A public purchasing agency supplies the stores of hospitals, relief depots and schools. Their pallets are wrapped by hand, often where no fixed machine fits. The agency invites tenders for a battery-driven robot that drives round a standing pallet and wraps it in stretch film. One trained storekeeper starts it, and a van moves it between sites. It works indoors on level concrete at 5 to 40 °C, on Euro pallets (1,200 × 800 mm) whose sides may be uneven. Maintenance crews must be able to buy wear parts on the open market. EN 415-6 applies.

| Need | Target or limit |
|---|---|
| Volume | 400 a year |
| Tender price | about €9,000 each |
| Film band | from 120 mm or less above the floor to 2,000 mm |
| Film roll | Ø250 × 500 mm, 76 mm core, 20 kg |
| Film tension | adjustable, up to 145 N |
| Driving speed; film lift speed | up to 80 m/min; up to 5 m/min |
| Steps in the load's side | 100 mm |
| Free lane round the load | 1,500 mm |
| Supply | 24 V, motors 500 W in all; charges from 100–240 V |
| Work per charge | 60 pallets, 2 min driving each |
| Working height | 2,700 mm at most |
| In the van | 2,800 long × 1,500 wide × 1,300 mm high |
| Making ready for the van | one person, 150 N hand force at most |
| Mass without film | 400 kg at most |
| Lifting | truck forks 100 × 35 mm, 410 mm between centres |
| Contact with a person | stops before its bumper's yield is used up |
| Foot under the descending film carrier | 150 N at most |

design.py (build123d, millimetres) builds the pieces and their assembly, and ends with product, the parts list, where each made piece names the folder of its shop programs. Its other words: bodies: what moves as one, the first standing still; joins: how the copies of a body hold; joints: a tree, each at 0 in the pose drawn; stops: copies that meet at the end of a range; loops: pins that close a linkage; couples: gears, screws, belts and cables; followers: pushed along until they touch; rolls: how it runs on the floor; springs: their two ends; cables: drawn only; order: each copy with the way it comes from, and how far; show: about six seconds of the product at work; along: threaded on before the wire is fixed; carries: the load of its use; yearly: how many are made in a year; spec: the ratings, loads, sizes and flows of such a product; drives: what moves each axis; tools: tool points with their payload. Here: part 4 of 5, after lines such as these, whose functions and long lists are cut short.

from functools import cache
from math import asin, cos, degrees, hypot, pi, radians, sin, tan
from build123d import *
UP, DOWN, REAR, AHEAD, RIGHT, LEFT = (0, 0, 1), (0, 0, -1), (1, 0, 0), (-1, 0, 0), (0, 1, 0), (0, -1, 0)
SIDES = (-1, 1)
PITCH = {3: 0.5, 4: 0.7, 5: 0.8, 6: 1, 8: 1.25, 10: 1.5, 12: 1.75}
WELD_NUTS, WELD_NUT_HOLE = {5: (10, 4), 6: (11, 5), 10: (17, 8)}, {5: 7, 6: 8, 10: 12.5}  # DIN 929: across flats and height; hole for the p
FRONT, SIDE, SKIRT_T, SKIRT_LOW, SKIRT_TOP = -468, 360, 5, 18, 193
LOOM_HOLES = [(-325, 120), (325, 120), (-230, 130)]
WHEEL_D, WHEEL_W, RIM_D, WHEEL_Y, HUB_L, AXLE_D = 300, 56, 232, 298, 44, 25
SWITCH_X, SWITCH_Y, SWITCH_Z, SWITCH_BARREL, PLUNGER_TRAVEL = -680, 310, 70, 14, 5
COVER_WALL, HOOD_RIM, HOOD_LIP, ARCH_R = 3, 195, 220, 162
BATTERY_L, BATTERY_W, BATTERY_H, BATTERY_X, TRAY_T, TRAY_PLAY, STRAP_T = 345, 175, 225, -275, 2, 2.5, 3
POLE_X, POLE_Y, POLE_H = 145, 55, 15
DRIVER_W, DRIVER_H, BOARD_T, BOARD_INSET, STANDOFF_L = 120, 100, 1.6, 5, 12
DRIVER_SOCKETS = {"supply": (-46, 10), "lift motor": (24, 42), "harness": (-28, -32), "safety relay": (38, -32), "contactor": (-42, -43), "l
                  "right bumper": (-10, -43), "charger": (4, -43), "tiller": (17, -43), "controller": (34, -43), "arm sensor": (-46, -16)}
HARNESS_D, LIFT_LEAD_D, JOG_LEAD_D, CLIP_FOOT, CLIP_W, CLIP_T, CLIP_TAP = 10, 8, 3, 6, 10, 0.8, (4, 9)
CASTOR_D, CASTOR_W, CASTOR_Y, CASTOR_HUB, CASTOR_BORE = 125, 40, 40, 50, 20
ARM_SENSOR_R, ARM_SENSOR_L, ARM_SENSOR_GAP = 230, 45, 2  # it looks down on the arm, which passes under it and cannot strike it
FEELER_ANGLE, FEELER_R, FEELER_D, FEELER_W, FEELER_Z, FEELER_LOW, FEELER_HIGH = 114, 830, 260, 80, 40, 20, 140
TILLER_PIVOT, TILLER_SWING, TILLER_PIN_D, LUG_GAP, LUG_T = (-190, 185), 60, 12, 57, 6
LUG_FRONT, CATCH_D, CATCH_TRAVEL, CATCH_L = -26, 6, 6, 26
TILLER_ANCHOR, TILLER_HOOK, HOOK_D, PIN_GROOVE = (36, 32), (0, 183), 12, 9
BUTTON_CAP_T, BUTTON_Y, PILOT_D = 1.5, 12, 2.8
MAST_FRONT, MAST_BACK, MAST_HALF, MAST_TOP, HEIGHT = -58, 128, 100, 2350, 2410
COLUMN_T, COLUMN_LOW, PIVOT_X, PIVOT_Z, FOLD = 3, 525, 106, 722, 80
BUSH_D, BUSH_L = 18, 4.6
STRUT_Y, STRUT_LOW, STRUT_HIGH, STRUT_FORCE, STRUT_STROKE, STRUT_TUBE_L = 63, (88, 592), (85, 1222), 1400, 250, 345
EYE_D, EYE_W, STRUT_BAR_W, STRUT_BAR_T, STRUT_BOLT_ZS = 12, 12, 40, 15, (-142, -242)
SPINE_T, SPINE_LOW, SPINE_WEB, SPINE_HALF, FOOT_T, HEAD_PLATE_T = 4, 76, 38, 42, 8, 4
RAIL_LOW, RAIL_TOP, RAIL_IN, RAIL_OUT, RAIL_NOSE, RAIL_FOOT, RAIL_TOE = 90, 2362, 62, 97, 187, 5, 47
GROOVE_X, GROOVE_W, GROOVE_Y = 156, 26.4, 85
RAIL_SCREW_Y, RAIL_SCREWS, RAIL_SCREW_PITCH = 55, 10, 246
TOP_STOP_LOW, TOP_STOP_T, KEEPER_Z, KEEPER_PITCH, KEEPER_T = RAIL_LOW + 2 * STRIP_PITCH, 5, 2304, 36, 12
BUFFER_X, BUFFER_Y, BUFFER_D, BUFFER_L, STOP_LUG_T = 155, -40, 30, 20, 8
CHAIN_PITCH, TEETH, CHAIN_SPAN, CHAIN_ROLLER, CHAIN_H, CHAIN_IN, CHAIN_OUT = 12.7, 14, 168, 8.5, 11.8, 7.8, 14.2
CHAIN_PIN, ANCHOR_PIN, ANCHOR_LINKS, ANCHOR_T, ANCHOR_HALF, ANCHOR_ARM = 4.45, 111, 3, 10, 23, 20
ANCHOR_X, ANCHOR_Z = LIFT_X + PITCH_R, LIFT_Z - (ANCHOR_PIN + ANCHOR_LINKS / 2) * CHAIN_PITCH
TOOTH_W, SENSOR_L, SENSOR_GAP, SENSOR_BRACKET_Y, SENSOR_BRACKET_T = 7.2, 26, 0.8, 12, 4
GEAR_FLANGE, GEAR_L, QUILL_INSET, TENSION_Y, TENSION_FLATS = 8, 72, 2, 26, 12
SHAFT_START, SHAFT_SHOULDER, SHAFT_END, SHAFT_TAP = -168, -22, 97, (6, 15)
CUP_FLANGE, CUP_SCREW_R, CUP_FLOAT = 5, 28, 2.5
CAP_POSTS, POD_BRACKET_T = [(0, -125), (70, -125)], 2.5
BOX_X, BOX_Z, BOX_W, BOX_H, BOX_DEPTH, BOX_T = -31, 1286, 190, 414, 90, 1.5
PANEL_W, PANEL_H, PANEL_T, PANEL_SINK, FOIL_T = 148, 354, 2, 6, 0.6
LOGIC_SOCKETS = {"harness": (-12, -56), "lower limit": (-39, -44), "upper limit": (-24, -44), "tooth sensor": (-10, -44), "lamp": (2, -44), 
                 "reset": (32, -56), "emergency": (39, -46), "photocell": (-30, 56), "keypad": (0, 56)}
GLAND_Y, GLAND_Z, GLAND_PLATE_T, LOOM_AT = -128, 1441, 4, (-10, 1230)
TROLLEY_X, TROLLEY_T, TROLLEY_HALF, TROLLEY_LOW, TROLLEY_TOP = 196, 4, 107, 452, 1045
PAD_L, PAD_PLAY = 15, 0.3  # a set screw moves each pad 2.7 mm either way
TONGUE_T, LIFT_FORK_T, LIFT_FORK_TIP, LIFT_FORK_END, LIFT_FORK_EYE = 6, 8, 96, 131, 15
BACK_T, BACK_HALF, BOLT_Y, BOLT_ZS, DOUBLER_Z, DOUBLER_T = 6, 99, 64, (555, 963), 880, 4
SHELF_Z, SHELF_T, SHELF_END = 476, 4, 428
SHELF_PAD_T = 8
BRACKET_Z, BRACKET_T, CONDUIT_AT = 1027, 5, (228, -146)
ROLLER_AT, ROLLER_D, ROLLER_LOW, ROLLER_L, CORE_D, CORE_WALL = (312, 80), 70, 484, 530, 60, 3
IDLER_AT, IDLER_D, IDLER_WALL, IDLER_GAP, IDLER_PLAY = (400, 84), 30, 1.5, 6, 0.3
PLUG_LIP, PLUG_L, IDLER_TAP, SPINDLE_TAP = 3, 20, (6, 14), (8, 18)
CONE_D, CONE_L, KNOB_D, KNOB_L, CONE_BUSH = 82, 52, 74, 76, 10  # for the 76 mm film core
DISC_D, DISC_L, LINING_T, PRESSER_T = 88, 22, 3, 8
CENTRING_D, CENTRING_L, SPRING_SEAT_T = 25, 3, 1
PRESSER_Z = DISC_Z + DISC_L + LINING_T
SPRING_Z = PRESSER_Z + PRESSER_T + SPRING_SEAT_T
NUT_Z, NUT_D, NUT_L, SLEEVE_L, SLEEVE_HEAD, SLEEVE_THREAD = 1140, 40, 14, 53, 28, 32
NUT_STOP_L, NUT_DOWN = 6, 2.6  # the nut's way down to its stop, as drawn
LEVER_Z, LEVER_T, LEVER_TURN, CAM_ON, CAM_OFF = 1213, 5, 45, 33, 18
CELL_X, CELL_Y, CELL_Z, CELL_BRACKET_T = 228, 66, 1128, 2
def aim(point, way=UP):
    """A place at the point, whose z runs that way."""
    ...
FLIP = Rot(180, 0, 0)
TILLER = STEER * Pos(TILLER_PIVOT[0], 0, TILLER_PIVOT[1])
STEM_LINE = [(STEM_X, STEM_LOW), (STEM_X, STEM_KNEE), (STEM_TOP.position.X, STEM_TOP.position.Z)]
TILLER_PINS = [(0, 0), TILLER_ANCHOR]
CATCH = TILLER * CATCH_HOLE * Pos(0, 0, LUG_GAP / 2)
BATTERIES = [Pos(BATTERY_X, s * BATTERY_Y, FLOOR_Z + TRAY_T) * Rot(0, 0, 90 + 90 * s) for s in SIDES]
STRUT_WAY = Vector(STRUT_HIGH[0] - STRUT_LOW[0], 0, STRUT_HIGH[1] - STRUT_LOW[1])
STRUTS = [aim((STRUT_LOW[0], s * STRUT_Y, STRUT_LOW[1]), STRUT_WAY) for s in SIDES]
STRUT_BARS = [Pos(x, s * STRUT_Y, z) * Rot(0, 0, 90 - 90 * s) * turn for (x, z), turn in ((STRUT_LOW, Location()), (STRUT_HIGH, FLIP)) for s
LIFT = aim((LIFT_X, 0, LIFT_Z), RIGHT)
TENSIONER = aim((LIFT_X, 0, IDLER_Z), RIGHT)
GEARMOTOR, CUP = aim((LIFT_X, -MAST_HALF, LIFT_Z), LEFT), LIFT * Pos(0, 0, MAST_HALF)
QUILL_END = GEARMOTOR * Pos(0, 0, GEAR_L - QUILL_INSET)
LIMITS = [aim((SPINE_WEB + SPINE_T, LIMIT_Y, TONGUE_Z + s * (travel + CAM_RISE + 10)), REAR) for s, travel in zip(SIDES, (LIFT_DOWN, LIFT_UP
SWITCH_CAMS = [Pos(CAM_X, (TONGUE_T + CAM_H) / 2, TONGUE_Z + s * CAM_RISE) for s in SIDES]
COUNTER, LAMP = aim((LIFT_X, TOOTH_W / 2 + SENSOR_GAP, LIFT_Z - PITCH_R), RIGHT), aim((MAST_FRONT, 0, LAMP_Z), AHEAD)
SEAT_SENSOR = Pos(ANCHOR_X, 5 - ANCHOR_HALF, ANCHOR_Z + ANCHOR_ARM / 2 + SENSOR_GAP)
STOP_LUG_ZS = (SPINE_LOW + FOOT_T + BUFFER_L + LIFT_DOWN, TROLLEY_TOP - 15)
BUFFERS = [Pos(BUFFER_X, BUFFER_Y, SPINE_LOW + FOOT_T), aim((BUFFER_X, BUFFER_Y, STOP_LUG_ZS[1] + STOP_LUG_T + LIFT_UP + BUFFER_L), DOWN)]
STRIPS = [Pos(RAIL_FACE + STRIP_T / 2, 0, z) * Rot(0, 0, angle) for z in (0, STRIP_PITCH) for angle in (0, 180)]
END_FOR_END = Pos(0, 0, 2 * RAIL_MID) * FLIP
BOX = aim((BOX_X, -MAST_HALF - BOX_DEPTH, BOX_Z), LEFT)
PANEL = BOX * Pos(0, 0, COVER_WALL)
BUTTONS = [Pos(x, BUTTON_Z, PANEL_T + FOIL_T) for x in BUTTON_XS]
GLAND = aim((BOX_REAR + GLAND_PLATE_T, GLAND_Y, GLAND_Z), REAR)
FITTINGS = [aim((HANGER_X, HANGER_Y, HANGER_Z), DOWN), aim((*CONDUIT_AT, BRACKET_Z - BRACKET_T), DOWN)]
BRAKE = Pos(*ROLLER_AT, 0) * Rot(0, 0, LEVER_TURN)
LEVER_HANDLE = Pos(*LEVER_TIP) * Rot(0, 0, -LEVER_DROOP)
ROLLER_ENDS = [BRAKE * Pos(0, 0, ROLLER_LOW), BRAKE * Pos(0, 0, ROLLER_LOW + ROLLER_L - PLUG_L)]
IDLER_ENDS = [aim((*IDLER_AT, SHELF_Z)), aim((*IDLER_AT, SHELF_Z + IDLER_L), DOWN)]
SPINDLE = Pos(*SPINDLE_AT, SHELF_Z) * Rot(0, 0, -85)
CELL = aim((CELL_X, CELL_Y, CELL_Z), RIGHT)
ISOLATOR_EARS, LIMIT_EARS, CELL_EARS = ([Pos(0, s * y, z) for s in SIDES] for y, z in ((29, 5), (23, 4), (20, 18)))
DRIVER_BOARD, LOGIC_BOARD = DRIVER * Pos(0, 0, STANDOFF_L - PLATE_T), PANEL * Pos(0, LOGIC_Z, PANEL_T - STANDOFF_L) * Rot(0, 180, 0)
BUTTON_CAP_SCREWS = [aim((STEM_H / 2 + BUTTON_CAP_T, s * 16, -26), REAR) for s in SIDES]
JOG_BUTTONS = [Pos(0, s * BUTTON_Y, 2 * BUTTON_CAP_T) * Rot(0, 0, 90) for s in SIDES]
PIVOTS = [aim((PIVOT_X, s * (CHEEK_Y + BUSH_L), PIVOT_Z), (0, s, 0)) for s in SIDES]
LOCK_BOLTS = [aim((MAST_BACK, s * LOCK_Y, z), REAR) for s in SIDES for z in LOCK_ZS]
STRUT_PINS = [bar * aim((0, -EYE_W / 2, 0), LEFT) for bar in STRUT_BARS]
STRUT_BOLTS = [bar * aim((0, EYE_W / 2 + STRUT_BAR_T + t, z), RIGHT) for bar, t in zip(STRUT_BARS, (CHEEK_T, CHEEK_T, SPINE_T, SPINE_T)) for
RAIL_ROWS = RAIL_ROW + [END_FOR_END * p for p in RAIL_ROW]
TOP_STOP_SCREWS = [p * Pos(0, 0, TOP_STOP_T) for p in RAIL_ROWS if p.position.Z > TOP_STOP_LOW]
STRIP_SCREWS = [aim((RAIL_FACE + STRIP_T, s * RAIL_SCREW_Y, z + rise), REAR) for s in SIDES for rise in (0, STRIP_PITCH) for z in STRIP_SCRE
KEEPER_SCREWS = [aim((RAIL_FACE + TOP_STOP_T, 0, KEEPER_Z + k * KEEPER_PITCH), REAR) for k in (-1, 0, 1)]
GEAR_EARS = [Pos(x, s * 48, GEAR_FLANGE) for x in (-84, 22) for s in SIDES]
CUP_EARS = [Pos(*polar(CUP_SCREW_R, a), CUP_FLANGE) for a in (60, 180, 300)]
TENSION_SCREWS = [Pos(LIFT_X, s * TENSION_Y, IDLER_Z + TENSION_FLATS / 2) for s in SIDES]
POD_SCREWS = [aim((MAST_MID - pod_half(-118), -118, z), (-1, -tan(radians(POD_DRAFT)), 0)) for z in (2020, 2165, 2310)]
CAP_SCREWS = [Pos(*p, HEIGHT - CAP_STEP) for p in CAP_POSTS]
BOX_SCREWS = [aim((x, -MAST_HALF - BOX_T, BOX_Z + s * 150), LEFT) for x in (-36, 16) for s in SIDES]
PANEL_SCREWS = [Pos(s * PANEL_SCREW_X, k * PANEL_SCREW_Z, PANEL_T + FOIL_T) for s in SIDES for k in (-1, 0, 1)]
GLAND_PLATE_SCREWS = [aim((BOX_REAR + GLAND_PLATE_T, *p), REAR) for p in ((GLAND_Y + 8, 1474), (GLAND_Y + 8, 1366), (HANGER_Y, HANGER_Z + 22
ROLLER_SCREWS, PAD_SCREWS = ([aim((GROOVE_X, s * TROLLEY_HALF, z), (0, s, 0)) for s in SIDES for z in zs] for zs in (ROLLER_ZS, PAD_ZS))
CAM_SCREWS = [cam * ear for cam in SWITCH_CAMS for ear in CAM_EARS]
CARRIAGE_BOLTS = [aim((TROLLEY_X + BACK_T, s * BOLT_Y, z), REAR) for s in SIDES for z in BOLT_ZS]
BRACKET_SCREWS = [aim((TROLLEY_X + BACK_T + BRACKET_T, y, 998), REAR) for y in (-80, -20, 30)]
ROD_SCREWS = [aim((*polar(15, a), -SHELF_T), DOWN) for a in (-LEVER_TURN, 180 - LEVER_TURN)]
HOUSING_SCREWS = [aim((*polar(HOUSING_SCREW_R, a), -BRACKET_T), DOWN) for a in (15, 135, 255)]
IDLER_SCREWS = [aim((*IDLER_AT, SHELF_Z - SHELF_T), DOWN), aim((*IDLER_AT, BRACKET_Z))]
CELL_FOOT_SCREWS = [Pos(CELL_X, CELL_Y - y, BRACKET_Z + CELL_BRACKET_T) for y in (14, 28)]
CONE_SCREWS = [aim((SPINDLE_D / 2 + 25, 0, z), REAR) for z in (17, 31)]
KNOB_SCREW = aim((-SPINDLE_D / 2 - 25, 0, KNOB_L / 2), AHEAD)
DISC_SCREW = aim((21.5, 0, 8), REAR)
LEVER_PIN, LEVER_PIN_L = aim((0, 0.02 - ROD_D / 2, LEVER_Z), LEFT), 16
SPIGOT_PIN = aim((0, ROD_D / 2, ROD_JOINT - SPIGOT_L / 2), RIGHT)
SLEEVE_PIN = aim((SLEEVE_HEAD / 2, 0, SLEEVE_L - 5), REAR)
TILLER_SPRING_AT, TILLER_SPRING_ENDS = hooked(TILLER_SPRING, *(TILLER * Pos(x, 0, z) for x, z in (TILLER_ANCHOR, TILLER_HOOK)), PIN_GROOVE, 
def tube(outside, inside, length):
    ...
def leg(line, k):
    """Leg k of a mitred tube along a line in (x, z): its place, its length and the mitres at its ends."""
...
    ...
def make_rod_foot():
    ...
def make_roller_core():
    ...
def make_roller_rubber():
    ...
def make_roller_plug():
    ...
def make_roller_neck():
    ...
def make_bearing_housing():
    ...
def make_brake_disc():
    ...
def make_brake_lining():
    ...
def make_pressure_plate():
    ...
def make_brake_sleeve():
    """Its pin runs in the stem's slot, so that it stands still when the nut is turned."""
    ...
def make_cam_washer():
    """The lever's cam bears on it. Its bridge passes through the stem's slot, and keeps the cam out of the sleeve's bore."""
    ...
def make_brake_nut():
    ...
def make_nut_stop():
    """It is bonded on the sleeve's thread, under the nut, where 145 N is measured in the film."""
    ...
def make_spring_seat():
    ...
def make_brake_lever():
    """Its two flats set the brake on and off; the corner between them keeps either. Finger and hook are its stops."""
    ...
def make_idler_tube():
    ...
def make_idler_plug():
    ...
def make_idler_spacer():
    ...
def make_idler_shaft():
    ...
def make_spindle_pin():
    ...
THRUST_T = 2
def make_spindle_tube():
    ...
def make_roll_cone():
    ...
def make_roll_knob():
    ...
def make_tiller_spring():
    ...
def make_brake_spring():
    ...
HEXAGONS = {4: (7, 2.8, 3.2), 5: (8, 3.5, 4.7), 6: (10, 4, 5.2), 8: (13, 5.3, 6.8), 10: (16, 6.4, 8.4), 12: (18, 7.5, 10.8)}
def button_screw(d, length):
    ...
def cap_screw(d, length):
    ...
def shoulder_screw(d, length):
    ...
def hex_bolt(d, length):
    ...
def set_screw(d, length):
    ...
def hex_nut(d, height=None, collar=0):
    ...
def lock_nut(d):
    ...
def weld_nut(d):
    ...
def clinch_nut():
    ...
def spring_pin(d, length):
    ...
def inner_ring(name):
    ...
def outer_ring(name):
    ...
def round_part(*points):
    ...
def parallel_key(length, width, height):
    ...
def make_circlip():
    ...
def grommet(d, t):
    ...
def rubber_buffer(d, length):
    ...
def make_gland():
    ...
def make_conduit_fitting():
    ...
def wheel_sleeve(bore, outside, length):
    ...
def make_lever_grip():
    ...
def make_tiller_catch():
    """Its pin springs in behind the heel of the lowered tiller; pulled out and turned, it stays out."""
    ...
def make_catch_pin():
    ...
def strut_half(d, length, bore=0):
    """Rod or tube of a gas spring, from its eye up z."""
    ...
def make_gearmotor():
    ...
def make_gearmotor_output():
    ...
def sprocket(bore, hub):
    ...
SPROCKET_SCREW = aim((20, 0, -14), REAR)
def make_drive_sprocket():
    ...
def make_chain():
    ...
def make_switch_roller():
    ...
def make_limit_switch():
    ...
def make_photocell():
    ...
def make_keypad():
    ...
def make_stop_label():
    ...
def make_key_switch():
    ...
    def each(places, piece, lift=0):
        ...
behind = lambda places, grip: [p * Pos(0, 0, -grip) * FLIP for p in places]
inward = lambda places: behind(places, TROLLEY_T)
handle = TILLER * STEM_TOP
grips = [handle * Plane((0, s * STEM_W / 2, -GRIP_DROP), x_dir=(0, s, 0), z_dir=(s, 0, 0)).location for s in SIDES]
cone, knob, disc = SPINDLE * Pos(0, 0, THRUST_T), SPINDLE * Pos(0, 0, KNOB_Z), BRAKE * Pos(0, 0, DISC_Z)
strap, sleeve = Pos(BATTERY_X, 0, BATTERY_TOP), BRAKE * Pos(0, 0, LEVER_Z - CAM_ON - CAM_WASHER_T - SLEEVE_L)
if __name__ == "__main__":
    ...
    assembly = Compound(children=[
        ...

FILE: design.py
        *each([TILLER * aim((x, s * (LUG_GAP / 2 + LUG_T), z), (0, s, 0)) for s in SIDES for x, z in TILLER_PINS], button_screw(6, 16)),  # Lug screw
        CATCH * make_tiller_catch(),  # Tiller catch-1
        CATCH * make_catch_pin(),  # Catch pin-1
        CATCH * Pos(0, 0, LUG_T) * hex_nut(12, 6),  # Catch nut-1
        TILLER * make_tiller_socket(),  # Tiller socket-1
        TILLER * aim((TILLER_HOOK[0], 0, TILLER_HOOK[1]), RIGHT) * make_hook_pin(),  # Hook pin-1
        TILLER_SPRING_AT * make_tiller_spring(),  # Tiller spring-1
        TILLER * leg(STEM_LINE, 0)[0] * make_lower_stem(),  # Lower stem-1
        TILLER * leg(STEM_LINE, 1)[0] * make_upper_stem(),  # Upper stem-1
        *each(grips, make_grip_loop()),  # Grip loop
        handle * make_button_cap(),  # Button cap-1
        *each([handle * p for p in BUTTON_CAP_SCREWS], round_part((0, -6.5), (0.7, -6.5), (3.5, -3.7), (3.5, 0), (6.6, 0), (6.6, 1.7), (4.5, 2.9), (0, 2.9))),  # Button cap screw
        *each([handle * p for p in JOG_BUTTONS], round_part((0, -20), (12, -20), (12, 0), (18, 0), (17, 4), (12, 4), (12, 7, 2), (0, 7))),  # Jog button
        *each([handle * p for p in JOG_BUTTONS], hex_nut(12, 6), -BUTTON_CAP_T - 6),  # Jog button nut

        Location() * make_column(),  # Column-1
        Location() * make_column_side(),  # Column side-1
        Location() * make_spine(),  # Spine-1
        Location() * make_foot_plate(),  # Foot plate-1
        Location() * make_sensor_bracket(),  # Sensor bracket-1
        Location() * make_head_plate(),  # Head plate-1
        *each([Pos(*p, MAST_TOP + HEAD_PLATE_T) for p in CAP_POSTS], make_cap_post()),  # Cap post
        Location() * make_cover_bracket(),  # Cover bracket-1
        *each(behind([GEARMOTOR * p for p in GEAR_EARS], GEAR_FLANGE + COLUMN_T) + behind(BOX_SCREWS, BOX_T + COLUMN_T), weld_nut(6)),  # Column nut
        *each(behind([CUP * p for p in CUP_EARS], CUP_FLANGE + COLUMN_T), weld_nut(5)),  # Cup nut
        *each(behind(POD_SCREWS, COVER_WALL + POD_BRACKET_T), weld_nut(5)),  # Cover nut
        *each(behind(RAIL_ROWS, RAIL_FOOT + SPINE_T), weld_nut(5)),  # Rail nut
        *each(SENSOR_LOOMS, grommet(14, SPINE_T)),  # Spine grommet
        MOTOR_LOOM * grommet(18, COLUMN_T),  # Motor grommet-1
        BOX_LOOM * grommet(40, COLUMN_T + BOX_T),  # Box grommet-1
        *each(PIVOTS, make_pivot_bush(), -BUSH_L),  # Pivot bush
        *each(PIVOTS, tube(24, 13, 2.5)),  # Pivot washer
        *each(PIVOTS, hex_bolt(12, 20), 2.5),  # Pivot bolt
        *each(LOCK_BOLTS, cap_screw(10, 16)),  # Lock bolt
        *each(STRUTS, strut_half(14, STRUT_WAY.length - STRUT_TUBE_L + 30)),  # Gas spring rod

        *each([p * FLIP for p in STRUTS], strut_half(28, STRUT_TUBE_L, 14.1), -STRUT_WAY.length),  # Gas spring tube
        *each(STRUT_BARS, make_strut_bar()),  # Strut bar
        *each(STRUT_PINS, shoulder_screw(EYE_D, EYE_W)),  # Strut pin
        *each(STRUT_BOLTS, hex_bolt(10, 25)),  # Strut bolt
        *each([Location(), END_FOR_END], make_rail()),  # Rail
        *each([p for p in RAIL_ROWS if p.position.Z < TOP_STOP_LOW], button_screw(5, 16)),  # Rail screw
        *each(STRIPS, make_centre_strip()),  # Centre strip
        *each(STRIP_SCREWS, button_screw(4, 12)),  # Strip screw
        Location() * make_top_stop(),  # Top stop-1
        Location() * make_buffer_lug(),  # Buffer lug-1
        *each(TOP_STOP_SCREWS, button_screw(5, 20)),  # Top stop screw
        Location() * make_chain_keeper(),  # Chain keeper-1
        *each(KEEPER_SCREWS, button_screw(6, 16)),  # Keeper screw
        *each(BUFFERS, rubber_buffer(BUFFER_D, BUFFER_L)),  # Buffer
        GEARMOTOR * make_gearmotor(),  # Gearmotor-1
        GEARMOTOR * Pos(0, 0, QUILL_INSET) * make_gearmotor_output(),  # Gearmotor output-1
        *each([GEARMOTOR * p for p in GEAR_EARS], cap_screw(6, 20)),  # Gearmotor screw
        LIFT * make_lift_shaft(),  # Lift shaft-1
        QUILL_END * tube(22, 6.6, 2),  # Shaft washer-1
        QUILL_END * Pos(0, 0, 2) * button_screw(6, 16),  # Shaft screw-1
        *each([LIFT * p for p in KEY_SEATS], parallel_key(KEY_L, KEY_W, KEY_W)),  # Lift key
        LIFT * make_drive_sprocket(),  # Drive sprocket-1
        LIFT * SPROCKET_SCREW * set_screw(6, 10),  # Hub set screw-1
        LIFT * make_chain(),  # Chain-1
        CUP * make_bearing_cup(),  # Bearing cup-1
        *each([CUP * p for p in CUP_EARS], button_screw(5, 16)),  # Cup screw
        LIFT * Pos(0, 0, SHAFT_END) * FLIP * outer_ring("6201"),  # Lift bearing outer-1
        LIFT * Pos(0, 0, SHAFT_END) * FLIP * inner_ring("6201"),  # Lift bearing inner-1
        TENSIONER * make_tension_axle(),  # Tension axle-1
        TENSIONER * sprocket(24.1, (-TOOTH_W / 2, TOOTH_W / 2)),  # Idler sprocket-1
        TENSIONER * Pos(0, 0, -9) * wheel_sleeve(16, 24, 18),  # Idler sprocket ring-1
        TENSIONER * Pos(0, 0, 9.15) * make_circlip(),  # Circlip-1
        *each(TENSION_SCREWS, hex_bolt(6, 70)),  # Tension screw
        *each(TENSION_SCREWS, hex_nut(6), -TENSION_FLATS - HEXAGONS[6][2]),  # Tension nut
        *each(LIMITS, make_limit_switch()),  # Limit switch
        *each(LIMITS, make_switch_roller()),  # Switch roller
        *each([switch * p for switch in LIMITS for p in LIMIT_EARS], button_screw(4, 8)),  # Limit screw
        COUNTER * tube(5, 0, SENSOR_L),  # Tooth sensor-1
        SEAT_SENSOR * tube(5, 0, SENSOR_L),  # Seat sensor-1
        *each([COUNTER * Pos(0, 0, SENSOR_BRACKET_Y - COUNTER.position.Y) * FLIP, SEAT_SENSOR * Pos(0, 0, LIFT_FORK_T - SENSOR_GAP)], hex_nut(5, 2.5)),  # Sensor nut
        LAMP * round_part((0, -12), (16, -12), (16, 0), (56, 0), (56, 12), (50, 12), (46, 44, 16), (0, 44)),  # Warning lamp-1
        Location() * make_motor_cover(),  # Motor cover-1
        Location() * make_mast_cap(),  # Mast cap-1
        *each(POD_SCREWS + CAP_SCREWS, button_screw(5, 12)),  # Cover screw

        Location() * make_control_box(),  # Control box-1
        *each(BOX_SCREWS, button_screw(6, 12)),  # Box screw
        *each([PANEL * p * FLIP for p in PANEL_SCREWS], clinch_nut(), FOIL_T + PANEL_T + COVER_WALL + BOX_T),  # Clinch nut
        Location() * make_gland_plate(),  # Gland plate-1
        *each(GLAND_PLATE_SCREWS, button_screw(5, 12)),  # Gland plate screw
        *each([p * FLIP for p in GLAND_PLATE_SCREWS], lock_nut(5), GLAND_PLATE_T + BOX_T),  # Gland plate nut
        GLAND * make_gland(),  # Gland-1
        Location() * make_conduit_hanger(),  # Conduit hanger-1
        *each(FITTINGS, make_conduit_fitting()),  # Conduit fitting
        BOX * make_bezel(),  # Bezel-1
        PANEL * make_panel(),  # Panel-1
        PANEL * Pos(0, 0, PANEL_T) * make_keypad(),  # Keypad-1
        LOGIC_BOARD * make_logic_board(),  # Logic board-1
        *each([PANEL * p for p in PANEL_SCREWS], button_screw(4, 12)),  # Panel screw
        PANEL * BUTTONS[0] * make_stop_label(),  # Stop label-1
        PANEL * BUTTONS[0] * Pos(0, 0, 1) * round_part((0, -46), (22, -46), (22, 0), (29, 0), (28, 12), (22, 12), (22, 16), (34, 18), (38, 40, 6), (0, 42)),  # Emergency button-1
        PANEL * BUTTONS[1] * round_part((0, -46), (22, -46), (22, 0), (29, 0), (28, 10, 1), (22, 10), (21, 13, 1), (0, 13)),  # Reset button-1
        PANEL * BUTTONS[2] * make_key_switch(),  # Key switch-1
        *each([PANEL * p * FLIP for p in BUTTONS], tube(29, 22, 7), PANEL_T + FOIL_T),  # Button ring

        Location() * make_trolley(),  # Trolley-1
        Location() * make_tongue(),  # Tongue-1
        Location() * make_lift_fork(),  # Lift fork-1
        *each([Pos(0, BUFFER_Y, z) for z in STOP_LUG_ZS], make_stop_lug()),  # Stop lug
        Pos(ANCHOR_X, 0, ANCHOR_Z) * make_chain_anchor(),  # Chain anchor-1
        *each(SWITCH_CAMS, make_switch_cam()),  # Switch cam
        *each(CAM_SCREWS, button_screw(4, 10)),  # Cam screw
        *each(inward(ROLLER_SCREWS), make_roller_pin()),  # Roller pin
        *each(inward(ROLLER_SCREWS), inner_ring("6000"), ROLLER_STAND),  # Guide roller inner
        *each(inward(ROLLER_SCREWS), outer_ring("6000"), ROLLER_STAND),  # Guide roller outer
        *each(ROLLER_SCREWS, button_screw(6, 16)),  # Trolley screw
        *each(behind(PAD_SCREWS, TROLLEY_HALF - GROOVE_Y - PAD_PLAY - PAD_L), make_slide_pad()),  # Slide pad
        *each(PAD_SCREWS, set_screw(6, 25), 8),  # Pad screw
        *each(PAD_SCREWS, hex_nut(6)),  # Pad nut
        Location() * make_back_plate(),  # Back plate-1
        Location() * make_doubler(),  # Doubler-1
        Location() * make_shelf(),  # Shelf-1
        Location() * make_shelf_pad(),  # Shelf pad-1
        *each(CARRIAGE_BOLTS, tube(20, 10.5, 2)),  # Carriage washer
        *each(CARRIAGE_BOLTS, hex_bolt(10, 20), 2),  # Carriage bolt
        *each([p * Rot(180, 0, 90) for p in CARRIAGE_BOLTS], weld_nut(10), BACK_T + TROLLEY_T),  # Trolley nut
        Location() * make_top_bracket(),  # Top bracket-1
        *each(BRACKET_SCREWS, tube(12, 6.4, 1.6)),  # Bracket washer
        *each(BRACKET_SCREWS, button_screw(6, 16), 1.6),  # Bracket screw
        Location() * make_cell_bracket(),  # Cell bracket-1
        *each(CELL_FOOT_SCREWS, button_screw(4, 8)),  # Cell foot screw
        CELL * make_photocell(),  # Photocell-1
        *each([CELL * p for p in CELL_EARS], button_screw(4, 25)),  # Photocell screw
        *each([CELL * p * FLIP for p in CELL_EARS], lock_nut(4), 18 + CELL_BRACKET_T),  # Photocell nut

        BRAKE * make_brake_rod(),  # Brake rod-1
        BRAKE * make_brake_stem(),  # Brake stem-1
        BRAKE * SPIGOT_PIN * Pos(0, 0, -14.5) * spring_pin(4, 14),  # Stem pin-1
        BRAKE * Pos(0, 0, SHELF_Z) * make_rod_foot(),  # Rod foot-1
        *each([BRAKE * Pos(0, 0, SHELF_Z) * p for p in ROD_SCREWS], button_screw(6, 10)),  # Rod screw
        ROLLER_ENDS[0] * make_roller_plug(),  # Roller plug-1
        ROLLER_ENDS[1] * make_roller_neck(),  # Roller neck-1
        ROLLER_ENDS[0] * Pos(0, 0, PLUG_LIP) * make_roller_core(),  # Roller core-1
        ROLLER_ENDS[0] * Pos(0, 0, PLUG_LIP) * make_roller_rubber(),  # Roller rubber-1
        *each(ROLLER_ENDS, outer_ring("6002")),  # Roller bearing outer
        *each(ROLLER_ENDS, inner_ring("6002")),  # Roller bearing inner
        BRAKE * Pos(0, 0, BRACKET_Z) * make_bearing_housing(),  # Bearing housing-1
        *each([BRAKE * Pos(0, 0, BRACKET_Z) * p for p in HOUSING_SCREWS], button_screw(4, 12)),  # Housing screw
        disc * FLIP * outer_ring("6005"),  # Neck bearing outer-1
        disc * FLIP * inner_ring("6005"),  # Neck bearing inner-1
        disc * make_brake_disc(),  # Brake disc-1
        disc * DISC_SCREW * set_screw(6, 10),  # Hub set screw-2
        disc * Pos(0, 0, DISC_L) * make_brake_lining(),  # Brake lining-1
        BRAKE * Pos(0, 0, PRESSER_Z) * make_pressure_plate(),  # Pressure plate-1
        BRAKE * Pos(0, 0, SPRING_Z) * make_spring_seat(),  # Spring seat-1
        BRAKE * Pos(0, 0, SPRING_Z) * make_brake_spring(),  # Brake spring-1
        BRAKE * Pos(0, 0, NUT_Z) * make_brake_nut(),  # Brake nut-1
        BRAKE * Pos(0, 0, NUT_Z - CENTRING_L - NUT_DOWN - NUT_STOP_L) * make_nut_stop(),  # Nut stop-1
        sleeve * make_brake_sleeve(),  # Brake sleeve-1
        sleeve * SLEEVE_PIN * Pos(0, 0, 1 - SLEEVE_HEAD) * spring_pin(4, 26),  # Sleeve pin-1
        sleeve * Pos(0, 0, SLEEVE_L) * make_cam_washer(),  # Cam washer-1
        BRAKE * Pos(0, 0, LEVER_Z) * make_brake_lever(),  # Brake lever-1
        BRAKE * Pos(0, 0, LEVER_Z) * Rot(90, 0, 0) * LEVER_HANDLE * make_lever_grip(),  # Lever grip-1
        BRAKE * LEVER_PIN * shoulder_screw(6, LEVER_PIN_L),  # Lever pin-1
        BRAKE * LEVER_PIN * FLIP * Pos(0, 0, LEVER_PIN_L) * lock_nut(5),  # Lever nut-1

        IDLER_ENDS[0] * make_idler_shaft(),  # Idler shaft-1
        *each(IDLER_SCREWS, button_screw(6, 16)),  # Idler screw
        *each(IDLER_ENDS, make_idler_spacer()),  # Idler spacer
        *each(IDLER_ENDS, make_idler_plug(), IDLER_GAP),  # Idler plug
        *each(IDLER_ENDS, outer_ring("6900"), IDLER_GAP),  # Idler bearing outer
        *each(IDLER_ENDS, inner_ring("6900"), IDLER_GAP),  # Idler bearing inner
        IDLER_ENDS[0] * Pos(0, 0, IDLER_GAP + PLUG_LIP) * make_idler_tube(),  # Idler tube-1
        SPINDLE * make_spindle_pin(),  # Spindle pin-1
        SPINDLE * FLIP * Pos(0, 0, SHELF_T + SHELF_PAD_T) * cap_screw(8, 25),  # Spindle screw-1
        SPINDLE * tube(30, 17, THRUST_T),  # Thrust washer-1
        cone * make_roll_cone(),  # Roll cone-1
        cone * Pos(0, 0, CONE_BUSH) * make_spindle_tube(),  # Spindle tube-1
        knob * make_roll_knob(),  # Roll knob-1
        *each([cone * p for p in CONE_SCREWS] + [knob * KNOB_SCREW], set_screw(6, 25)),  # Cone set screw
    ])


# ---------------------------------------------------------------- the product

def copies(name, *numbers):
    """Copies 1 to n of a piece, or the ones numbered."""
    return [f"{name}-{k}" for k in (range(1, numbers[0] + 1) if len(numbers) == 1 else numbers)]


def first(names):
    return [f"{name}-1" for name in names.split(", ")]


def point(place, x=0, y=0, z=0):
    return list((place * Pos(x, y, z)).position)


def way(place, x=0, y=0, z=1):
    return list((place * Pos(x, y, z)).position - place.position)


def made(names, material, finish, **more):
    return {name: {"folder": name.lower().replace(" ", "_"), "material": material, "finish": finish, **more} for name in names.split(", ")}


def standard(names, size, finish="zinc steel"):
    return {name: {"bought": size, "finish": finish} for name in names.split(", ")}


def unit(sold_as, material, finish, grams, *threads):
    return {"bought": sold_as, "material": material, "finish": finish, "grams": grams, **({"threads": list(threads)} if threads else {})}


def thread(d, pitch, start, end, male=True, place=Location()):
    return {"male": male, "d": d, "pitch": pitch, "from": point(place, z=start), "to": point(place, z=end)}


def weld_nuts(names, d, finish, grams):
    return {name: unit(f"weld nut DIN 929 M{d}", "steel", finish, grams, thread(d, PITCH[d], -0.7, WELD_NUTS[d][1], male=False)) for name in names.split(", ")}


def hinge(name, on, moves, place, **more):
    return {"name": name, "type": "hinge", "on": on, "moves": moves, "at": point(place), "axis": way(place), **more}


def joined(kind, one, others):
    return [[one, other, kind] for other in others]


def paired(kind, ones, others):
    return [[a, b, kind] for a, b in zip(ones, others)]


def put(names, side=None, travel=40, **more):
    return {"put": [names] if isinstance(names, str) else names, **({"from": list(side), "travel": travel} if side else {}), **more}


def put_each(names, places, travel=30):
    """Each copy comes in along the z of its place; those that share a direction share a step."""
    steps = {}
    for name, place in zip(names, places):
        steps.setdefault(tuple(round(v, 6) + 0 for v in way(place)), []).append(name)
    return [put(together, side, travel) for side, together in steps.items()]


def group(name, *steps):
    return {"group": name, "steps": list(steps)}


def with_nuts(piece, nuts, nut_side, side, travel=40):
    """The piece gets its weld nuts before it goes in."""
    name = f"{piece} with nuts".lower()
    return [group(name, put(piece), put(nuts, nut_side)), put(f"@{name}", side, travel)]


def rings(name, k=1):
    return [f"{name} outer-{k}", f"{name} inner-{k}"]


def cable(d, *route, colour="black"):
    """route: a body's name, then the places on it as (x, y, z, heading), and so on."""
    through = []
    for entry in route:
        if isinstance(entry, str):
            body = entry
        else:
            through.append([body, list(entry[:3]), list(entry[3])])
    return {"d": d, "finish": f"{colour} rubber", "through": through}


def on(place, x=0, y=0, z=0, heading=UP):
    """A cable's place and heading, given in the frame of a piece."""
    return *point(place, x, y, z), way(place, *heading)


def socket(board, sockets, name, heading=DOWN):
    return on(board, *sockets[name], BOARD_T + 2, heading)


def driver(name, heading=DOWN):
    return socket(DRIVER_BOARD, DRIVER_SOCKETS, name, heading)


def logic(name, heading=DOWN):
    return socket(LOGIC_BOARD, LOGIC_SOCKETS, name, heading)


def loom(dx, dz):
    """A place in the hole between column and control box."""
    return LOOM_AT[0] + dx, -MAST_HALF, LOOM_AT[1] + dz, LEFT


def skirt(k, dz=0):
    return FRONT + SKIRT_T / 2, LOOM_HOLES[k][0], LOOM_HOLES[k][1] + dz, REAR


def clipped(clip, d, heading, beside=0):
    """The place of a cable in a clip, beside one of that diameter."""
    return *point(clip, CLIP_FOOT + beside + d / 2, 0, d / 2), heading


def pole(battery, end, heading=UP):
    return on(BATTERIES[battery], end * POLE_X, -POLE_Y, BATTERY_H + POLE_H, heading)


def driven(distance):
    """The robot rolls that far and pays out as much film."""
    wheels = {"left front wheel": CASTOR_D, "right front wheel": CASTOR_D, "feeler wheel": -FEELER_D, "brake roller": -ROLLER_D, "idler": IDLER_D, "roll spindle": 250}
    return {"roll": distance, **{name: degrees(2 * distance / d) for name, d in wheels.items()}}


STEEL, TURNED_STEEL, ALUMINIUM = "mild steel S235", "free-cutting steel 11SMnPb30", "aluminium 6061-T6"
DARK, BLACK, YELLOW, COVER, ZINC = "#252827 paint", "#161616 paint", "#f7c818 paint", "#363633 plastic", "zinc steel"
TRANSAXLE = "transaxle with 24 V 350 W motor, 27:1 gearbox, differential, 5 Nm brake and pulse sensor"
GEARMOTOR_NAME = "DC motor 24 V 150 W with self-locking worm gearbox 100:1, 20 Nm, hollow shaft 14"
DRIVE_WHEEL = "drive wheel 300 x 56, rubber on an aluminium centre, keyed bore 25"
FRONT_WHEEL = "polyurethane wheel 125 x 40 with sealed ball bearings, bore 20"
FEELER_WHEEL = "rubber wheel 260 x 80 with sealed ball bearings, bore 15"
IDLER_SPROCKET = f"idler sprocket 08B-1, {TEETH} teeth, with sealed ball bearing, bore 16"
GAS_SPRING = f"damped gas spring 14/28, {STRUT_FORCE} N, stroke {STRUT_STROKE}, {STRUT_WAY.length:.0f} between its eyes"
CATCH_NAME = "indexing plunger M12 x 1.5 with rest position, pin 6"
BUMPER_SWITCH = "plunger safety switch, 2 NC with positive opening, 24 V 5 A, M12 barrel"
SENSOR = unit("inductive sensor M5, range 1.5 mm, 24 V PNP", "stainless steel", "stainless steel", 4, thread(5, 0.5, 0, SENSOR_L))
PANEL_THREAD = thread(22, 1.5, 0, -16)

PIECES = {
    **made("Floor, Skirt, Rear wall, Fork pocket, Cheek, Axle seat, Nose deck, Nose rib, Head tube, Steering stop, Arm stop, Tail bracket, Nose bracket, Bumper bracket, Battery tray", STEEL, DARK),
    **made("Column, Column side, Spine, Foot plate, Head plate, Cap post, Cover bracket, Sensor bracket", STEEL, DARK),
    **made("Steering post, Front axle, Steering plate", "structural steel S355", BLACK),
    **made("Tiller lug, Arm root, Arm spacer, Arm riser, Arm tip, Feeler boss, Tiller socket, Hook pin, Lower stem, Upper stem, Grip loop, Top bracket, Gland plate", STEEL, BLACK),
    **made("Top stop, Buffer lug, Conduit hanger", STEEL, BLACK),
    **made("Trolley, Tongue, Lift fork, Stop lug, Back plate, Doubler, Shelf, Shelf pad", STEEL, YELLOW),
    **made("Centre strip, Control box, Button cap, Cell bracket, Bumper striker", "steel DC01", BLACK),
    **made("Battery strap, Isolator bracket, Strut bar, Chain keeper, Chain anchor, Brake rod, Rod foot, Pressure plate, Spindle tube, Switch cam", STEEL, ZINC),
    **made("Driver plate", "galvanised steel DX51D", ZINC),
    **made("Spring post, Spring seat, Tiller pin, Feeler pin, Pivot bush, Tension axle, Roller pin, Idler spacer, Spindle pin, Bearing spacer", TURNED_STEEL, ZINC),
    **made("Lift shaft, Brake stem", "steel C45", "blackened steel"),
    **made("Brake lever, Cam washer", "alloy steel 42CrMo4", "blackened steel"),
    **made("Brake disc", "steel C45", "steel"),
    **made("Idler shaft", "hardened shaft steel", "steel"),
    **made("Brake sleeve", TURNED_STEEL, "blackened steel", threads=[thread(20, 1.5, 0, SLEEVE_THREAD)]),
    **made("Brake nut", TURNED_STEEL, "blackened steel", threads=[thread(20, 1.5, 0, NUT_L, male=False)]),
    **made("Nut stop", TURNED_STEEL, "blackened steel", threads=[thread(20, 1.5, 0, NUT_STOP_L, male=False)]),
    **made("Idler tube", "stainless steel 304", "stainless steel"),
    **made("Rail", "aluminium 6063-T6", "aluminium"),
    **made("Bearing cup, Roller core, Roller plug, Roller neck, Bearing housing, Idler plug", ALUMINIUM, "aluminium"),
    **made("Panel", "aluminium 5052-H32", "aluminium"),
    **made("Hood, Motor cover, Mast cap, Bezel", "ABS", COVER),
    **made("Bumper hoop", "PP", "#141414 plastic"),
    **made("Slide pad, Roll cone, Roll knob", "acetal (POM)", "black plastic"),
    **made("Brake lining", "phenolic laminate", "#3a2c20 plastic"),
    **made("Roller rubber", "rubber NBR", "black rubber"),
    **made("Steering spring, Tiller spring, Brake spring", "spring steel", "steel"),
    **made("Logic board, Driver board", "FR4", "green plastic"),

    **standard("Board screw, Inlet screw", "ISO7380 M3x10", finish="blackened steel"),
    **standard("Button cap screw", "TAPPING 3.5x6.5"),
    **standard("Unit screw, Limit screw, Cell foot screw, Clip screw", "ISO7380 M4x8"),
    **standard("Cam screw", "ISO7380 M4x10"),
    **standard("Housing screw, Strip screw", "ISO7380 M4x12"),
    **standard("Panel screw", "ISO7380 M4x12", finish="blackened steel"),
    **standard("Striker screw", "ISO7380 M4x16", finish="blackened steel"),
    **standard("Photocell screw", "ISO7380 M4x25"),
    **standard("Earth screw, Isolator screw", "ISO7380 M5x10"),
    **standard("Gland plate screw, Cover screw", "ISO7380 M5x12"),
    **standard("Rail screw, Cup screw", "ISO7380 M5x16"),
    **standard("Top stop screw", "ISO7380 M5x20", finish="blackened steel"),
    **standard("Rod screw", "ISO7380 M6x10"),
    **standard("Box screw, Floor screw", "ISO7380 M6x12"),
    **standard("Hood screw, Bracket screw", "ISO7380 M6x16", finish="blackened steel"),
    **standard("Hoop screw", "ISO7380 M6x20", finish="blackened steel"),
    **standard("Lug screw, Trolley screw, Idler screw, Keeper screw, Shaft screw", "ISO7380 M6x16"),
    **standard("Pin screw", "ISO7380 M8x16"),
    **standard("Arm screw", "ISO7380 M10x40"),
    **standard("Gearmotor screw", "ISO4762 M6x20"),
    **standard("Spindle screw", "ISO4762 M8x25"),
    **standard("Deck screw", "ISO4762 M8x35"),
    **standard("Tension screw", "ISO4017 M6x70"),
    **standard("Transaxle screw, Post screw", "ISO4762 M8x20"),
    **standard("Lock bolt", "ISO4762 M10x16", finish="blackened steel"),
    **standard("Carriage bolt, Axle bolt", "ISO4017 M10x20"),
    **standard("Strut bolt", "ISO4017 M10x25"),
    **standard("Pivot bolt", "ISO4017 M12x20"),
    **standard("Hub set screw", "ISO4026 M6x10"),
    **standard("Cone set screw, Pad screw", "ISO4026 M6x25"),
    **standard("Battery rod", "ROD M8x260"),
    **standard("Photocell nut, Striker nut", "ISO10511 M4"),
    **standard("Gland plate nut, Lever nut", "ISO7040 M5"),
    **standard("Hoop nut", "ISO7040 M6"),
    **standard("Battery nut", "ISO7040 M8"),
    **standard("Tension nut, Pad nut", "ISO4032 M6"),
    **standard("Wheel nut", "ISO7040 M12"),
    **standard("Sensor nut", "ISO4035 M5x0.5"),
    **standard("Lamp nut", "ISO4035 M8x0.75"),
    **standard("Arm sensor nut", "ISO4035 M8x1"),
    **standard("Jog button nut, Switch nut", "ISO4035 M12x1"),
    **standard("Catch nut", "ISO4035 M12x1.5"),
    **standard("Bracket washer", "ISO7089 M6"),
    **standard("Carriage washer", "ISO7089 M10"),
    **standard("Pivot washer", "ISO7089 M12"),
    **standard("Clinch nut, Plate nut", "CLINCH M4"),
    **standard("Standoff", f"STANDOFF M3x{STANDOFF_L}"),
    **standard("Gland", "GLAND M16", finish="grey plastic"),
    **standard("Steering bearing outer, Steering bearing inner", "BEARING 6205"),
    **standard("Lift bearing outer, Lift bearing inner", "BEARING 6201"),
    **standard("Guide roller outer, Guide roller inner", "BEARING 6000"),
    **standard("Roller bearing outer, Roller bearing inner", "BEARING 6002"),
    **standard("Neck bearing outer, Neck bearing inner", "BEARING 6005"),
    **standard("Idler bearing outer, Idler bearing inner", "BEARING 6900"),

    **weld_nuts("Rail nut, Cup nut, Cover nut", 5, DARK, 2),
    **weld_nuts("Hood nut, Column nut", 6, DARK, 3),
    **weld_nuts("Trolley nut", 10, YELLOW, 10),
    "Cover washer": unit("large washer ISO 7093 6.4 x 18 x 1.6", "steel", "blackened steel", 3),
    "Shaft washer": unit("extra large washer ISO 7094 6.6 x 22 x 2", "steel", ZINC, 5),
    "Pin washer": unit("large washer ISO 7093 8.4 x 24 x 2", "steel", ZINC, 6),
    "Axle washer": unit("large washer ISO 7093 10.5 x 30 x 2.5", "steel", ZINC, 12),
    "Wheel washer": unit("large washer ISO 7093 13 x 37 x 3", "steel", ZINC, 22),
    "Circlip": unit("circlip DIN 471 16 x 1", "spring steel", "blackened steel", 1) | {"flexible": True},
    "Stem pin": unit("coiled pin ISO 8750 4 x 14", "spring steel", "blackened steel", 1),
    "Sleeve pin": unit("coiled pin ISO 8750 4 x 26", "spring steel", "blackened steel", 2),
    "Lever pin": unit("shoulder screw ISO 7379 6 x 16, M5", "steel", "steel", 8, thread(5, 0.8, -LEVER_PIN_L, -LEVER_PIN_L - 9.5)),
    "Strut pin": unit("shoulder screw 12 x 12 with M10 x 14 thread", "steel", "blackened steel", 35, thread(10, 1.5, -EYE_W, -EYE_W - 14)),
    "Gas spring rod": unit(GAS_SPRING, "steel", "chrome", 390),
    "Gas spring tube": unit(GAS_SPRING, "steel", BLACK, 560),
    "Tiller catch": unit(CATCH_NAME, "steel", "blackened steel", 20, thread(12, 1.5, 0, CATCH_L - 6)),
    "Catch pin": unit(CATCH_NAME, "steel", "black plastic", 16),
    "Conduit fitting": unit("straight fitting for 16 mm corrugated conduit, M16 x 1.5", "PA6", "black plastic", 9, thread(16, 1.5, 0, -10)),
    "Tray pad": unit("self-adhesive EPDM foam strip 20 x 4, 120 long", "rubber", "black rubber", 2),
    "Pole boot": unit("insulating boot for a battery post", "rubber", "black rubber", 7),
    "Earth lug": unit("earth ring terminal M5 with serrated washer", "brass", "steel", 0.7),
    "Harness clip": unit("one-sided fixing clip for two cables of 8 to 10 mm, M4", "steel", ZINC, 3),
    "Tiller clip": unit("one-sided fixing clip for two cables of 3 mm, M4", "steel", ZINC, 1.5),
    "Skirt grommet": unit("grommet for a 16 mm hole", "rubber", "black rubber", 2),
    "Spine grommet": unit("grommet for a 14 mm hole", "rubber", "black rubber", 1),
    "Motor grommet": unit("grommet for an 18 mm hole", "rubber", "black rubber", 2),
    "Box grommet": unit("grommet for a 40 mm hole", "rubber", "black rubber", 5),
    "Thrust washer": unit("thrust washer 17 x 30 x 2", "PA6", "black plastic", 1),
    "Wheel key": unit("parallel key DIN 6885 A 8 x 7 x 32", "steel", "steel", 13),
    "Lift key": unit("parallel key DIN 6885 A 5 x 5 x 20", "steel", "steel", 4),
    "Transaxle": unit(TRANSAXLE, "aluminium", "#303234 paint", 16000),
    "Half shaft": unit(TRANSAXLE, "steel", "steel", 520, thread(12, 1.75, HUB_L, HUB_L + 20)),
    "Wheel centre": unit(DRIVE_WHEEL, "aluminium", "#9a9894 paint", 2000),
    "Drive tyre": unit(DRIVE_WHEEL, "rubber", "black rubber", 1800),
    "Front wheel": unit(FRONT_WHEEL, "cast iron", "#7a3b1c plastic", 1200),
    "Front wheel sleeve": unit(FRONT_WHEEL, "steel", "steel", 115),
    "Feeler rim": unit(FEELER_WHEEL, "PP", "grey plastic", 560),
    "Feeler tyre": unit(FEELER_WHEEL, "rubber", "black rubber", 1000),
    "Feeler sleeve": unit(FEELER_WHEEL, "steel", "steel", 200),
    "Tube plug": unit("ribbed plug for 40 x 30 tube", "LDPE", "black plastic", 9),
    "Lever grip": unit("dipped grip for 13 x 5 flat bar, 125 long", "TPE", "black rubber", 10),
    "Clamp knob": unit("star knob screw DIN 6336, 40 mm, M8 x 20", "steel", "black plastic", 32, thread(8, 1.25, 0, 20)),
    "Battery": unit("lead-acid traction battery 12 V 90 Ah", "PP", "#4a4c50 plastic", 30000),
    "Charger": unit("on-board battery charger 100-240 V AC to 24 V 12 A, fused, with drive inhibit", "aluminium", "aluminium", 1900),
    "Mains inlet": unit("flanged mains inlet IEC 60320 C14 250 V 10 A", "PA6", "black plastic", 25),
    "Traction controller": unit("DC traction controller 24 V 70 A with brake output", "aluminium", "#1d1d1f plastic", 420),
    "Contactor": unit("DC contactor 24 V 80 A with mirror contact", "PA6", "#55575a plastic", 350),
    "Fuse holder": unit("fuse holder with 60 A 32 V strip fuse", "PA6", "#a02820 plastic", 70),
    "Branch fuse": unit("fuse holder with 20 A 32 V blade fuse", "PA6", "black plastic", 25),
    "Isolator": unit("battery isolator switch 24 V 100 A with removable handle", "PA6", "black plastic", 140),
    "Safety relay": unit("two-channel safety relay 24 V 6 A with monitored reset", "PA6", "#d8b820 plastic", 240),
    "Charge lamp": unit("green LED indicator 24 V 20 mA, 8 mm", "PC", "#58b848 plastic", 2, thread(8, 0.75, 0, -12)),
    "Bumper switch": unit(BUMPER_SWITCH, "PA6", "black plastic", 55, thread(12, 1, 0, SWITCH_BARREL)),
    "Bumper plunger": unit(BUMPER_SWITCH, "steel", "steel", 4),
    "Jog button": unit("sealed push button 12 mm, 24 V 2 A", "stainless steel", "stainless steel", 10, thread(12, 1, 0, -14)),

    "Buffer": unit("rubber buffer 30 x 20 with M8 stud", "rubber", "black rubber", 32, thread(8, 1.25, 0, -20)),
    "Arm buffer": unit("rubber buffer 40 x 30, 55 Shore A, with M8 stud", "rubber", "black rubber", 70, thread(8, 1.25, 0, -20)),
    "Arm sensor": unit("inductive sensor M8 x 1, range 4 mm, 24 V PNP", "stainless steel", "stainless steel", 16, thread(8, 1, 0, ARM_SENSOR_L)),
    "Gearmotor": unit(GEARMOTOR_NAME, "aluminium", "#6f7377 paint", 4300),
    "Gearmotor output": unit(GEARMOTOR_NAME, "steel", "steel", 170),
    "Drive sprocket": unit(f"sprocket 08B-1, {TEETH} teeth, keyed bore 16", "steel", "blackened steel", 310, thread(6, 1, 2, -9.7, False, SPROCKET_SCREW)),
    "Idler sprocket": unit(IDLER_SPROCKET, "steel", "blackened steel", 120),
    "Idler sprocket ring": unit(IDLER_SPROCKET, "steel", "steel", 35),
    "Chain": unit(f"roller chain 08B-1, {2 * CHAIN_SPAN + TEETH - ANCHOR_LINKS} links, a connecting link at each end", "steel", "blackened steel", 3100),
    "Limit switch": unit("roller limit switch 24 V 5 A, 1 NC and 1 NO", "PA6", "#33363a plastic", 80),
    "Switch roller": unit("roller limit switch 24 V 5 A, 1 NC and 1 NO", "steel", "steel", 4),
    "Tooth sensor": SENSOR,
    "Seat sensor": SENSOR,
    "Warning lamp": unit("flashing LED beacon 24 V 2 W", "PC", "#f08a14 plastic", 60, thread(16, 1, 0, -12)),
    "Photocell": unit("diffuse photocell 24 V PNP, range 2 m", "ABS", "black plastic", 45),
    "Keypad": unit("self-adhesive membrane keypad, 14 keys and I2C display, 5 V", "PET", "#1b2036 plastic", 60),
    "Stop label": unit("legend plate for a 22 mm emergency button", "ABS", "#f2dc28 plastic", 2),
    "Emergency button": unit("emergency stop button 22 mm, 2 NC, 24 V 6 A", "PA6", "#c8382a plastic", 55, PANEL_THREAD),
    "Reset button": unit("push button 22 mm, blue, 24 V 6 A", "PA6", "#2a3f9a plastic", 35, PANEL_THREAD),
    "Key switch": unit("key switch 22 mm, 24 V 6 A", "zinc", "chrome", 70, PANEL_THREAD),
    "Button ring": unit("fixing ring M22 x 1.5", "PA6", "black plastic", 3, thread(22, 1.5, 0, 7, male=False)),
}

LIMIT_NAMES, HANDS = ("lower limit", "upper limit"), {1: "left", 2: "right"}
BODIES = {
    "chassis": ["Floor-1"],
    **{f"{side} wheel": [f"{name}-{k}" for name in ("Half shaft", "Wheel key", "Wheel centre", "Drive tyre", "Wheel washer", "Wheel nut")] for k, side in HANDS.items()},
    **{f"{side} bumper switch": [f"Bumper plunger-{k}"] for k, side in HANDS.items()},
    "steering fork": first("Steering post, Front axle, Steering plate, Spring post, Post screw, Arm root, Arm riser, Arm tip, Tube plug, Feeler boss, Tiller spring")
    + copies("Steering bearing inner", 2) + copies("Front wheel sleeve", 2) + copies("Axle washer", 3) + copies("Axle bolt", 3) + copies("Arm screw", 2)
    + copies("Arm spacer", 2) + copies("Tiller lug", 2) + copies("Tiller pin", 2) + copies("Lug screw", 4) + first("Bearing spacer, Tiller catch, Catch nut"),
    "catch pin": ["Catch pin-1"],
    "left front wheel": ["Front wheel-1"],
    "right front wheel": ["Front wheel-2"],
    "clamp knob": ["Clamp knob-1"],
    "feeler pin": first("Feeler pin, Feeler sleeve") + copies("Pin washer", 2) + copies("Pin screw", 2),
    "feeler wheel": first("Feeler rim, Feeler tyre"),
    "tiller": first("Tiller socket, Hook pin, Lower stem, Upper stem, Button cap") + copies("Grip loop", 2) + copies("Button cap screw", 2) + copies("Jog button", 2) + copies("Jog button nut", 2),
    **{f"lock bolt {k}": [f"Lock bolt-{k}"] for k in range(1, 5)},
    **{f"{side} gas spring {half}": [f"Gas spring {half}-{k}"] for k, side in HANDS.items() for half in ("rod", "tube")},
    "mast": first("Column, Column side, Spine, Foot plate, Head plate, Cover bracket, Gearmotor, Chain, Bearing cup, Lift bearing outer, Tension axle, Idler sprocket ring, Tooth sensor, Sensor nut, Warning lamp")
    + first("Motor cover, Mast cap, Control box, Gland plate, Gland, Bezel, Panel, Keypad, Logic board, Stop label, Emergency button, Reset button, Key switch")
    + copies("Cap post", 2) + copies("Rail", 2) + copies("Centre strip", 4) + copies("Rail screw", 2 * RAIL_SCREWS - 2) + copies("Buffer", 2) + copies("Gearmotor screw", 4)
    + copies("Cup screw", 3) + copies("Tension screw", 2) + copies("Tension nut", 2) + copies("Limit switch", 2) + copies("Limit screw", 4) + copies("Cover screw", 5)
    + copies("Box screw", 4) + copies("Clinch nut", 6) + copies("Gland plate screw", 3) + copies("Gland plate nut", 3) + copies("Panel screw", 6) + copies("Button ring", 3)
    + copies("Standoff", 5, 6, 7, 8) + copies("Board screw", 5, 6, 7, 8) + first("Circlip, Motor grommet, Box grommet") + copies("Spine grommet", 3)
    + first("Sensor bracket, Top stop, Buffer lug, Chain keeper, Conduit hanger, Conduit fitting") + copies("Top stop screw", 2) + copies("Keeper screw", 3) + copies("Strip screw", 12)
    + copies("Strut bar", 3, 4) + copies("Strut pin", 3, 4) + copies("Strut bolt", 5, 6, 7, 8)
    + copies("Column nut", 8) + copies("Cup nut", 3) + copies("Cover nut", 3) + copies("Rail nut", 2 * RAIL_SCREWS),
    "lift shaft": first("Lift shaft, Shaft washer, Shaft screw, Gearmotor output, Drive sprocket, Hub set screw, Lift bearing inner") + copies("Lift key", 2),
    "idler sprocket": ["Idler sprocket-1"],
    **{name: [f"Switch roller-{k}"] for k, name in enumerate(LIMIT_NAMES, 1)},
    "carriage": first("Trolley, Tongue, Lift fork, Chain anchor, Seat sensor, Back plate, Doubler, Shelf, Top bracket, Cell bracket, Photocell, Brake rod, Rod foot, Bearing housing, Neck bearing outer")
    + first("Brake stem, Stem pin, Brake lining, Pressure plate, Brake spring, Lever pin, Lever nut, Idler shaft, Spindle pin, Thrust washer") + ["Conduit fitting-2", "Sensor nut-2", "Pin washer-3", "Pin screw-3"]
    + copies("Cam screw", 4) + copies("Roller pin", 4) + copies("Guide roller inner", 4) + copies("Slide pad", 4) + copies("Pad screw", 4) + copies("Pad nut", 4) + copies("Trolley screw", 4)
    + copies("Trolley nut", 4) + copies("Photocell nut", 2) + copies("Switch cam", 2) + copies("Stop lug", 2) + first("Shelf pad, Spindle screw, Spring seat")
    + copies("Carriage washer", 4) + copies("Carriage bolt", 4) + copies("Bracket washer", 3) + copies("Bracket screw", 3) + copies("Cell foot screw", 2) + copies("Photocell screw", 2)
    + copies("Rod screw", 2) + copies("Roller bearing inner", 2) + copies("Housing screw", 3) + copies("Idler screw", 2) + copies("Idler spacer", 2) + copies("Idler bearing inner", 2),
    **{f"guide roller {k}": [f"Guide roller outer-{k}"] for k in range(1, 5)},
    "brake roller": first("Roller plug, Roller neck, Roller core, Roller rubber, Neck bearing inner, Brake disc") + ["Hub set screw-2"] + copies("Roller bearing outer", 2),
    "brake sleeve": first("Brake sleeve, Sleeve pin, Cam washer, Nut stop"),
    "brake nut": ["Brake nut-1"],
    "brake lever": first("Brake lever, Lever grip"),
    "idler": ["Idler tube-1"] + copies("Idler plug", 2) + copies("Idler bearing outer", 2),
    "roll spindle": first("Roll cone, Spindle tube, Roll knob") + copies("Cone set screw", 3),
}

# Welds are MIG fillets, stitched on the long seams; weld nuts are projection welded; roller plugs are bonded with retaining compound.
# Cut edges that a hand meets are broken before welding: shelf and top bracket are tumbled, the larger plates brushed.
# Screws without a lock nut get medium thread-locking compound, but for the screws of covers, strips and the mast's lock.
JOINS = [
    *joined("weld", "Floor-1", first("Skirt, Rear wall, Battery tray") + copies("Fork pocket", 2) + copies("Cheek", 2) + copies("Axle seat", 2)),
    *joined("weld", "Rear wall-1", copies("Cheek", 2) + copies("Tail bracket", 2)),
    *joined("weld", "Skirt-1", ["Nose deck-1"] + copies("Nose rib", 2) + copies("Bumper bracket", 2)),
    *joined("weld", "Nose deck-1", first("Head tube, Nose bracket, Steering stop, Arm stop") + copies("Nose rib", 2)),
    *paired("weld", copies("Hood nut", 4), copies("Tail bracket", 2) + 2 * ["Nose bracket-1"]),
    *joined("weld", "Arm root-1", copies("Arm spacer", 2)),
    *joined("weld", "Steering post-1", first("Front axle, Steering plate")),
    *joined("weld", "Steering plate-1", copies("Tiller lug", 2)),
    *paired("weld", first("Arm root, Arm riser, Arm tip"), first("Arm riser, Arm tip, Feeler boss")),
    *joined("weld", "Tiller socket-1", first("Hook pin, Lower stem")),
    *joined("weld", "Upper stem-1", ["Lower stem-1"] + copies("Grip loop", 2)),
    *joined("weld", "Column-1", first("Column side, Spine, Head plate, Cover bracket") + copies("Column nut", 8)),
    *joined("weld", "Column side-1", first("Spine, Head plate") + copies("Cup nut", 3)),
    *joined("weld", "Cover bracket-1", copies("Cover nut", 3)),
    *joined("weld", "Spine-1", ["Sensor bracket-1"] + copies("Rail nut", 2 * RAIL_SCREWS)),
    *joined("weld", "Head plate-1", copies("Cap post", 2)),
    *joined("weld", "Trolley-1", copies("Trolley nut", 4) + copies("Stop lug", 2)),
    *paired("weld", first("Lift fork, Buffer lug, Isolator bracket"), first("Tongue, Top stop, Battery strap")),
    ["Lift fork-1", "Chain anchor-1", "rests"],
    *paired("weld", first("Foot plate, Tongue, Shelf, Shelf pad, Doubler, Rod foot"), first("Spine, Trolley, Back plate, Shelf, Back plate, Brake rod")),
    *joined("press", "Head tube-1", copies("Steering bearing outer", 2)),
    ["Steering post-1", "Steering bearing inner-1", "press"],
    *paired("press", copies("Pole boot", 4), copies("Battery", 1, 1, 2, 2)),
    *joined("press", "Driver plate-1", copies("Standoff", 4)),
    *joined("press", "Panel-1", copies("Standoff", 5, 6, 7, 8)),
    *joined("press", "Control box-1", copies("Clinch nut", 6)),
    *paired("press", first("Stem pin, Stem pin, Sleeve pin"), first("Brake rod, Brake stem, Brake sleeve")),
    # The grip is stretched on and the plug's ribs bend; both are drawn as fitted
    *paired("press", first("Lever grip, Tube plug, Lift bearing inner"), first("Brake lever, Arm tip, Lift shaft")),
    *paired("press", copies("Guide roller inner", 4), copies("Roller pin", 4)),
    *paired("press", copies("Roller bearing outer", 2) + rings("Neck bearing"), first("Roller plug, Roller neck, Bearing housing, Roller neck")),
    *paired("press", copies("Idler bearing outer", 2), copies("Idler plug", 2)),
    # These four standing inner rings are a push fit on ground h6 shafts
    *joined("press", "Brake rod-1", copies("Roller bearing inner", 2)),
    *joined("press", "Idler shaft-1", copies("Idler bearing inner", 2)),
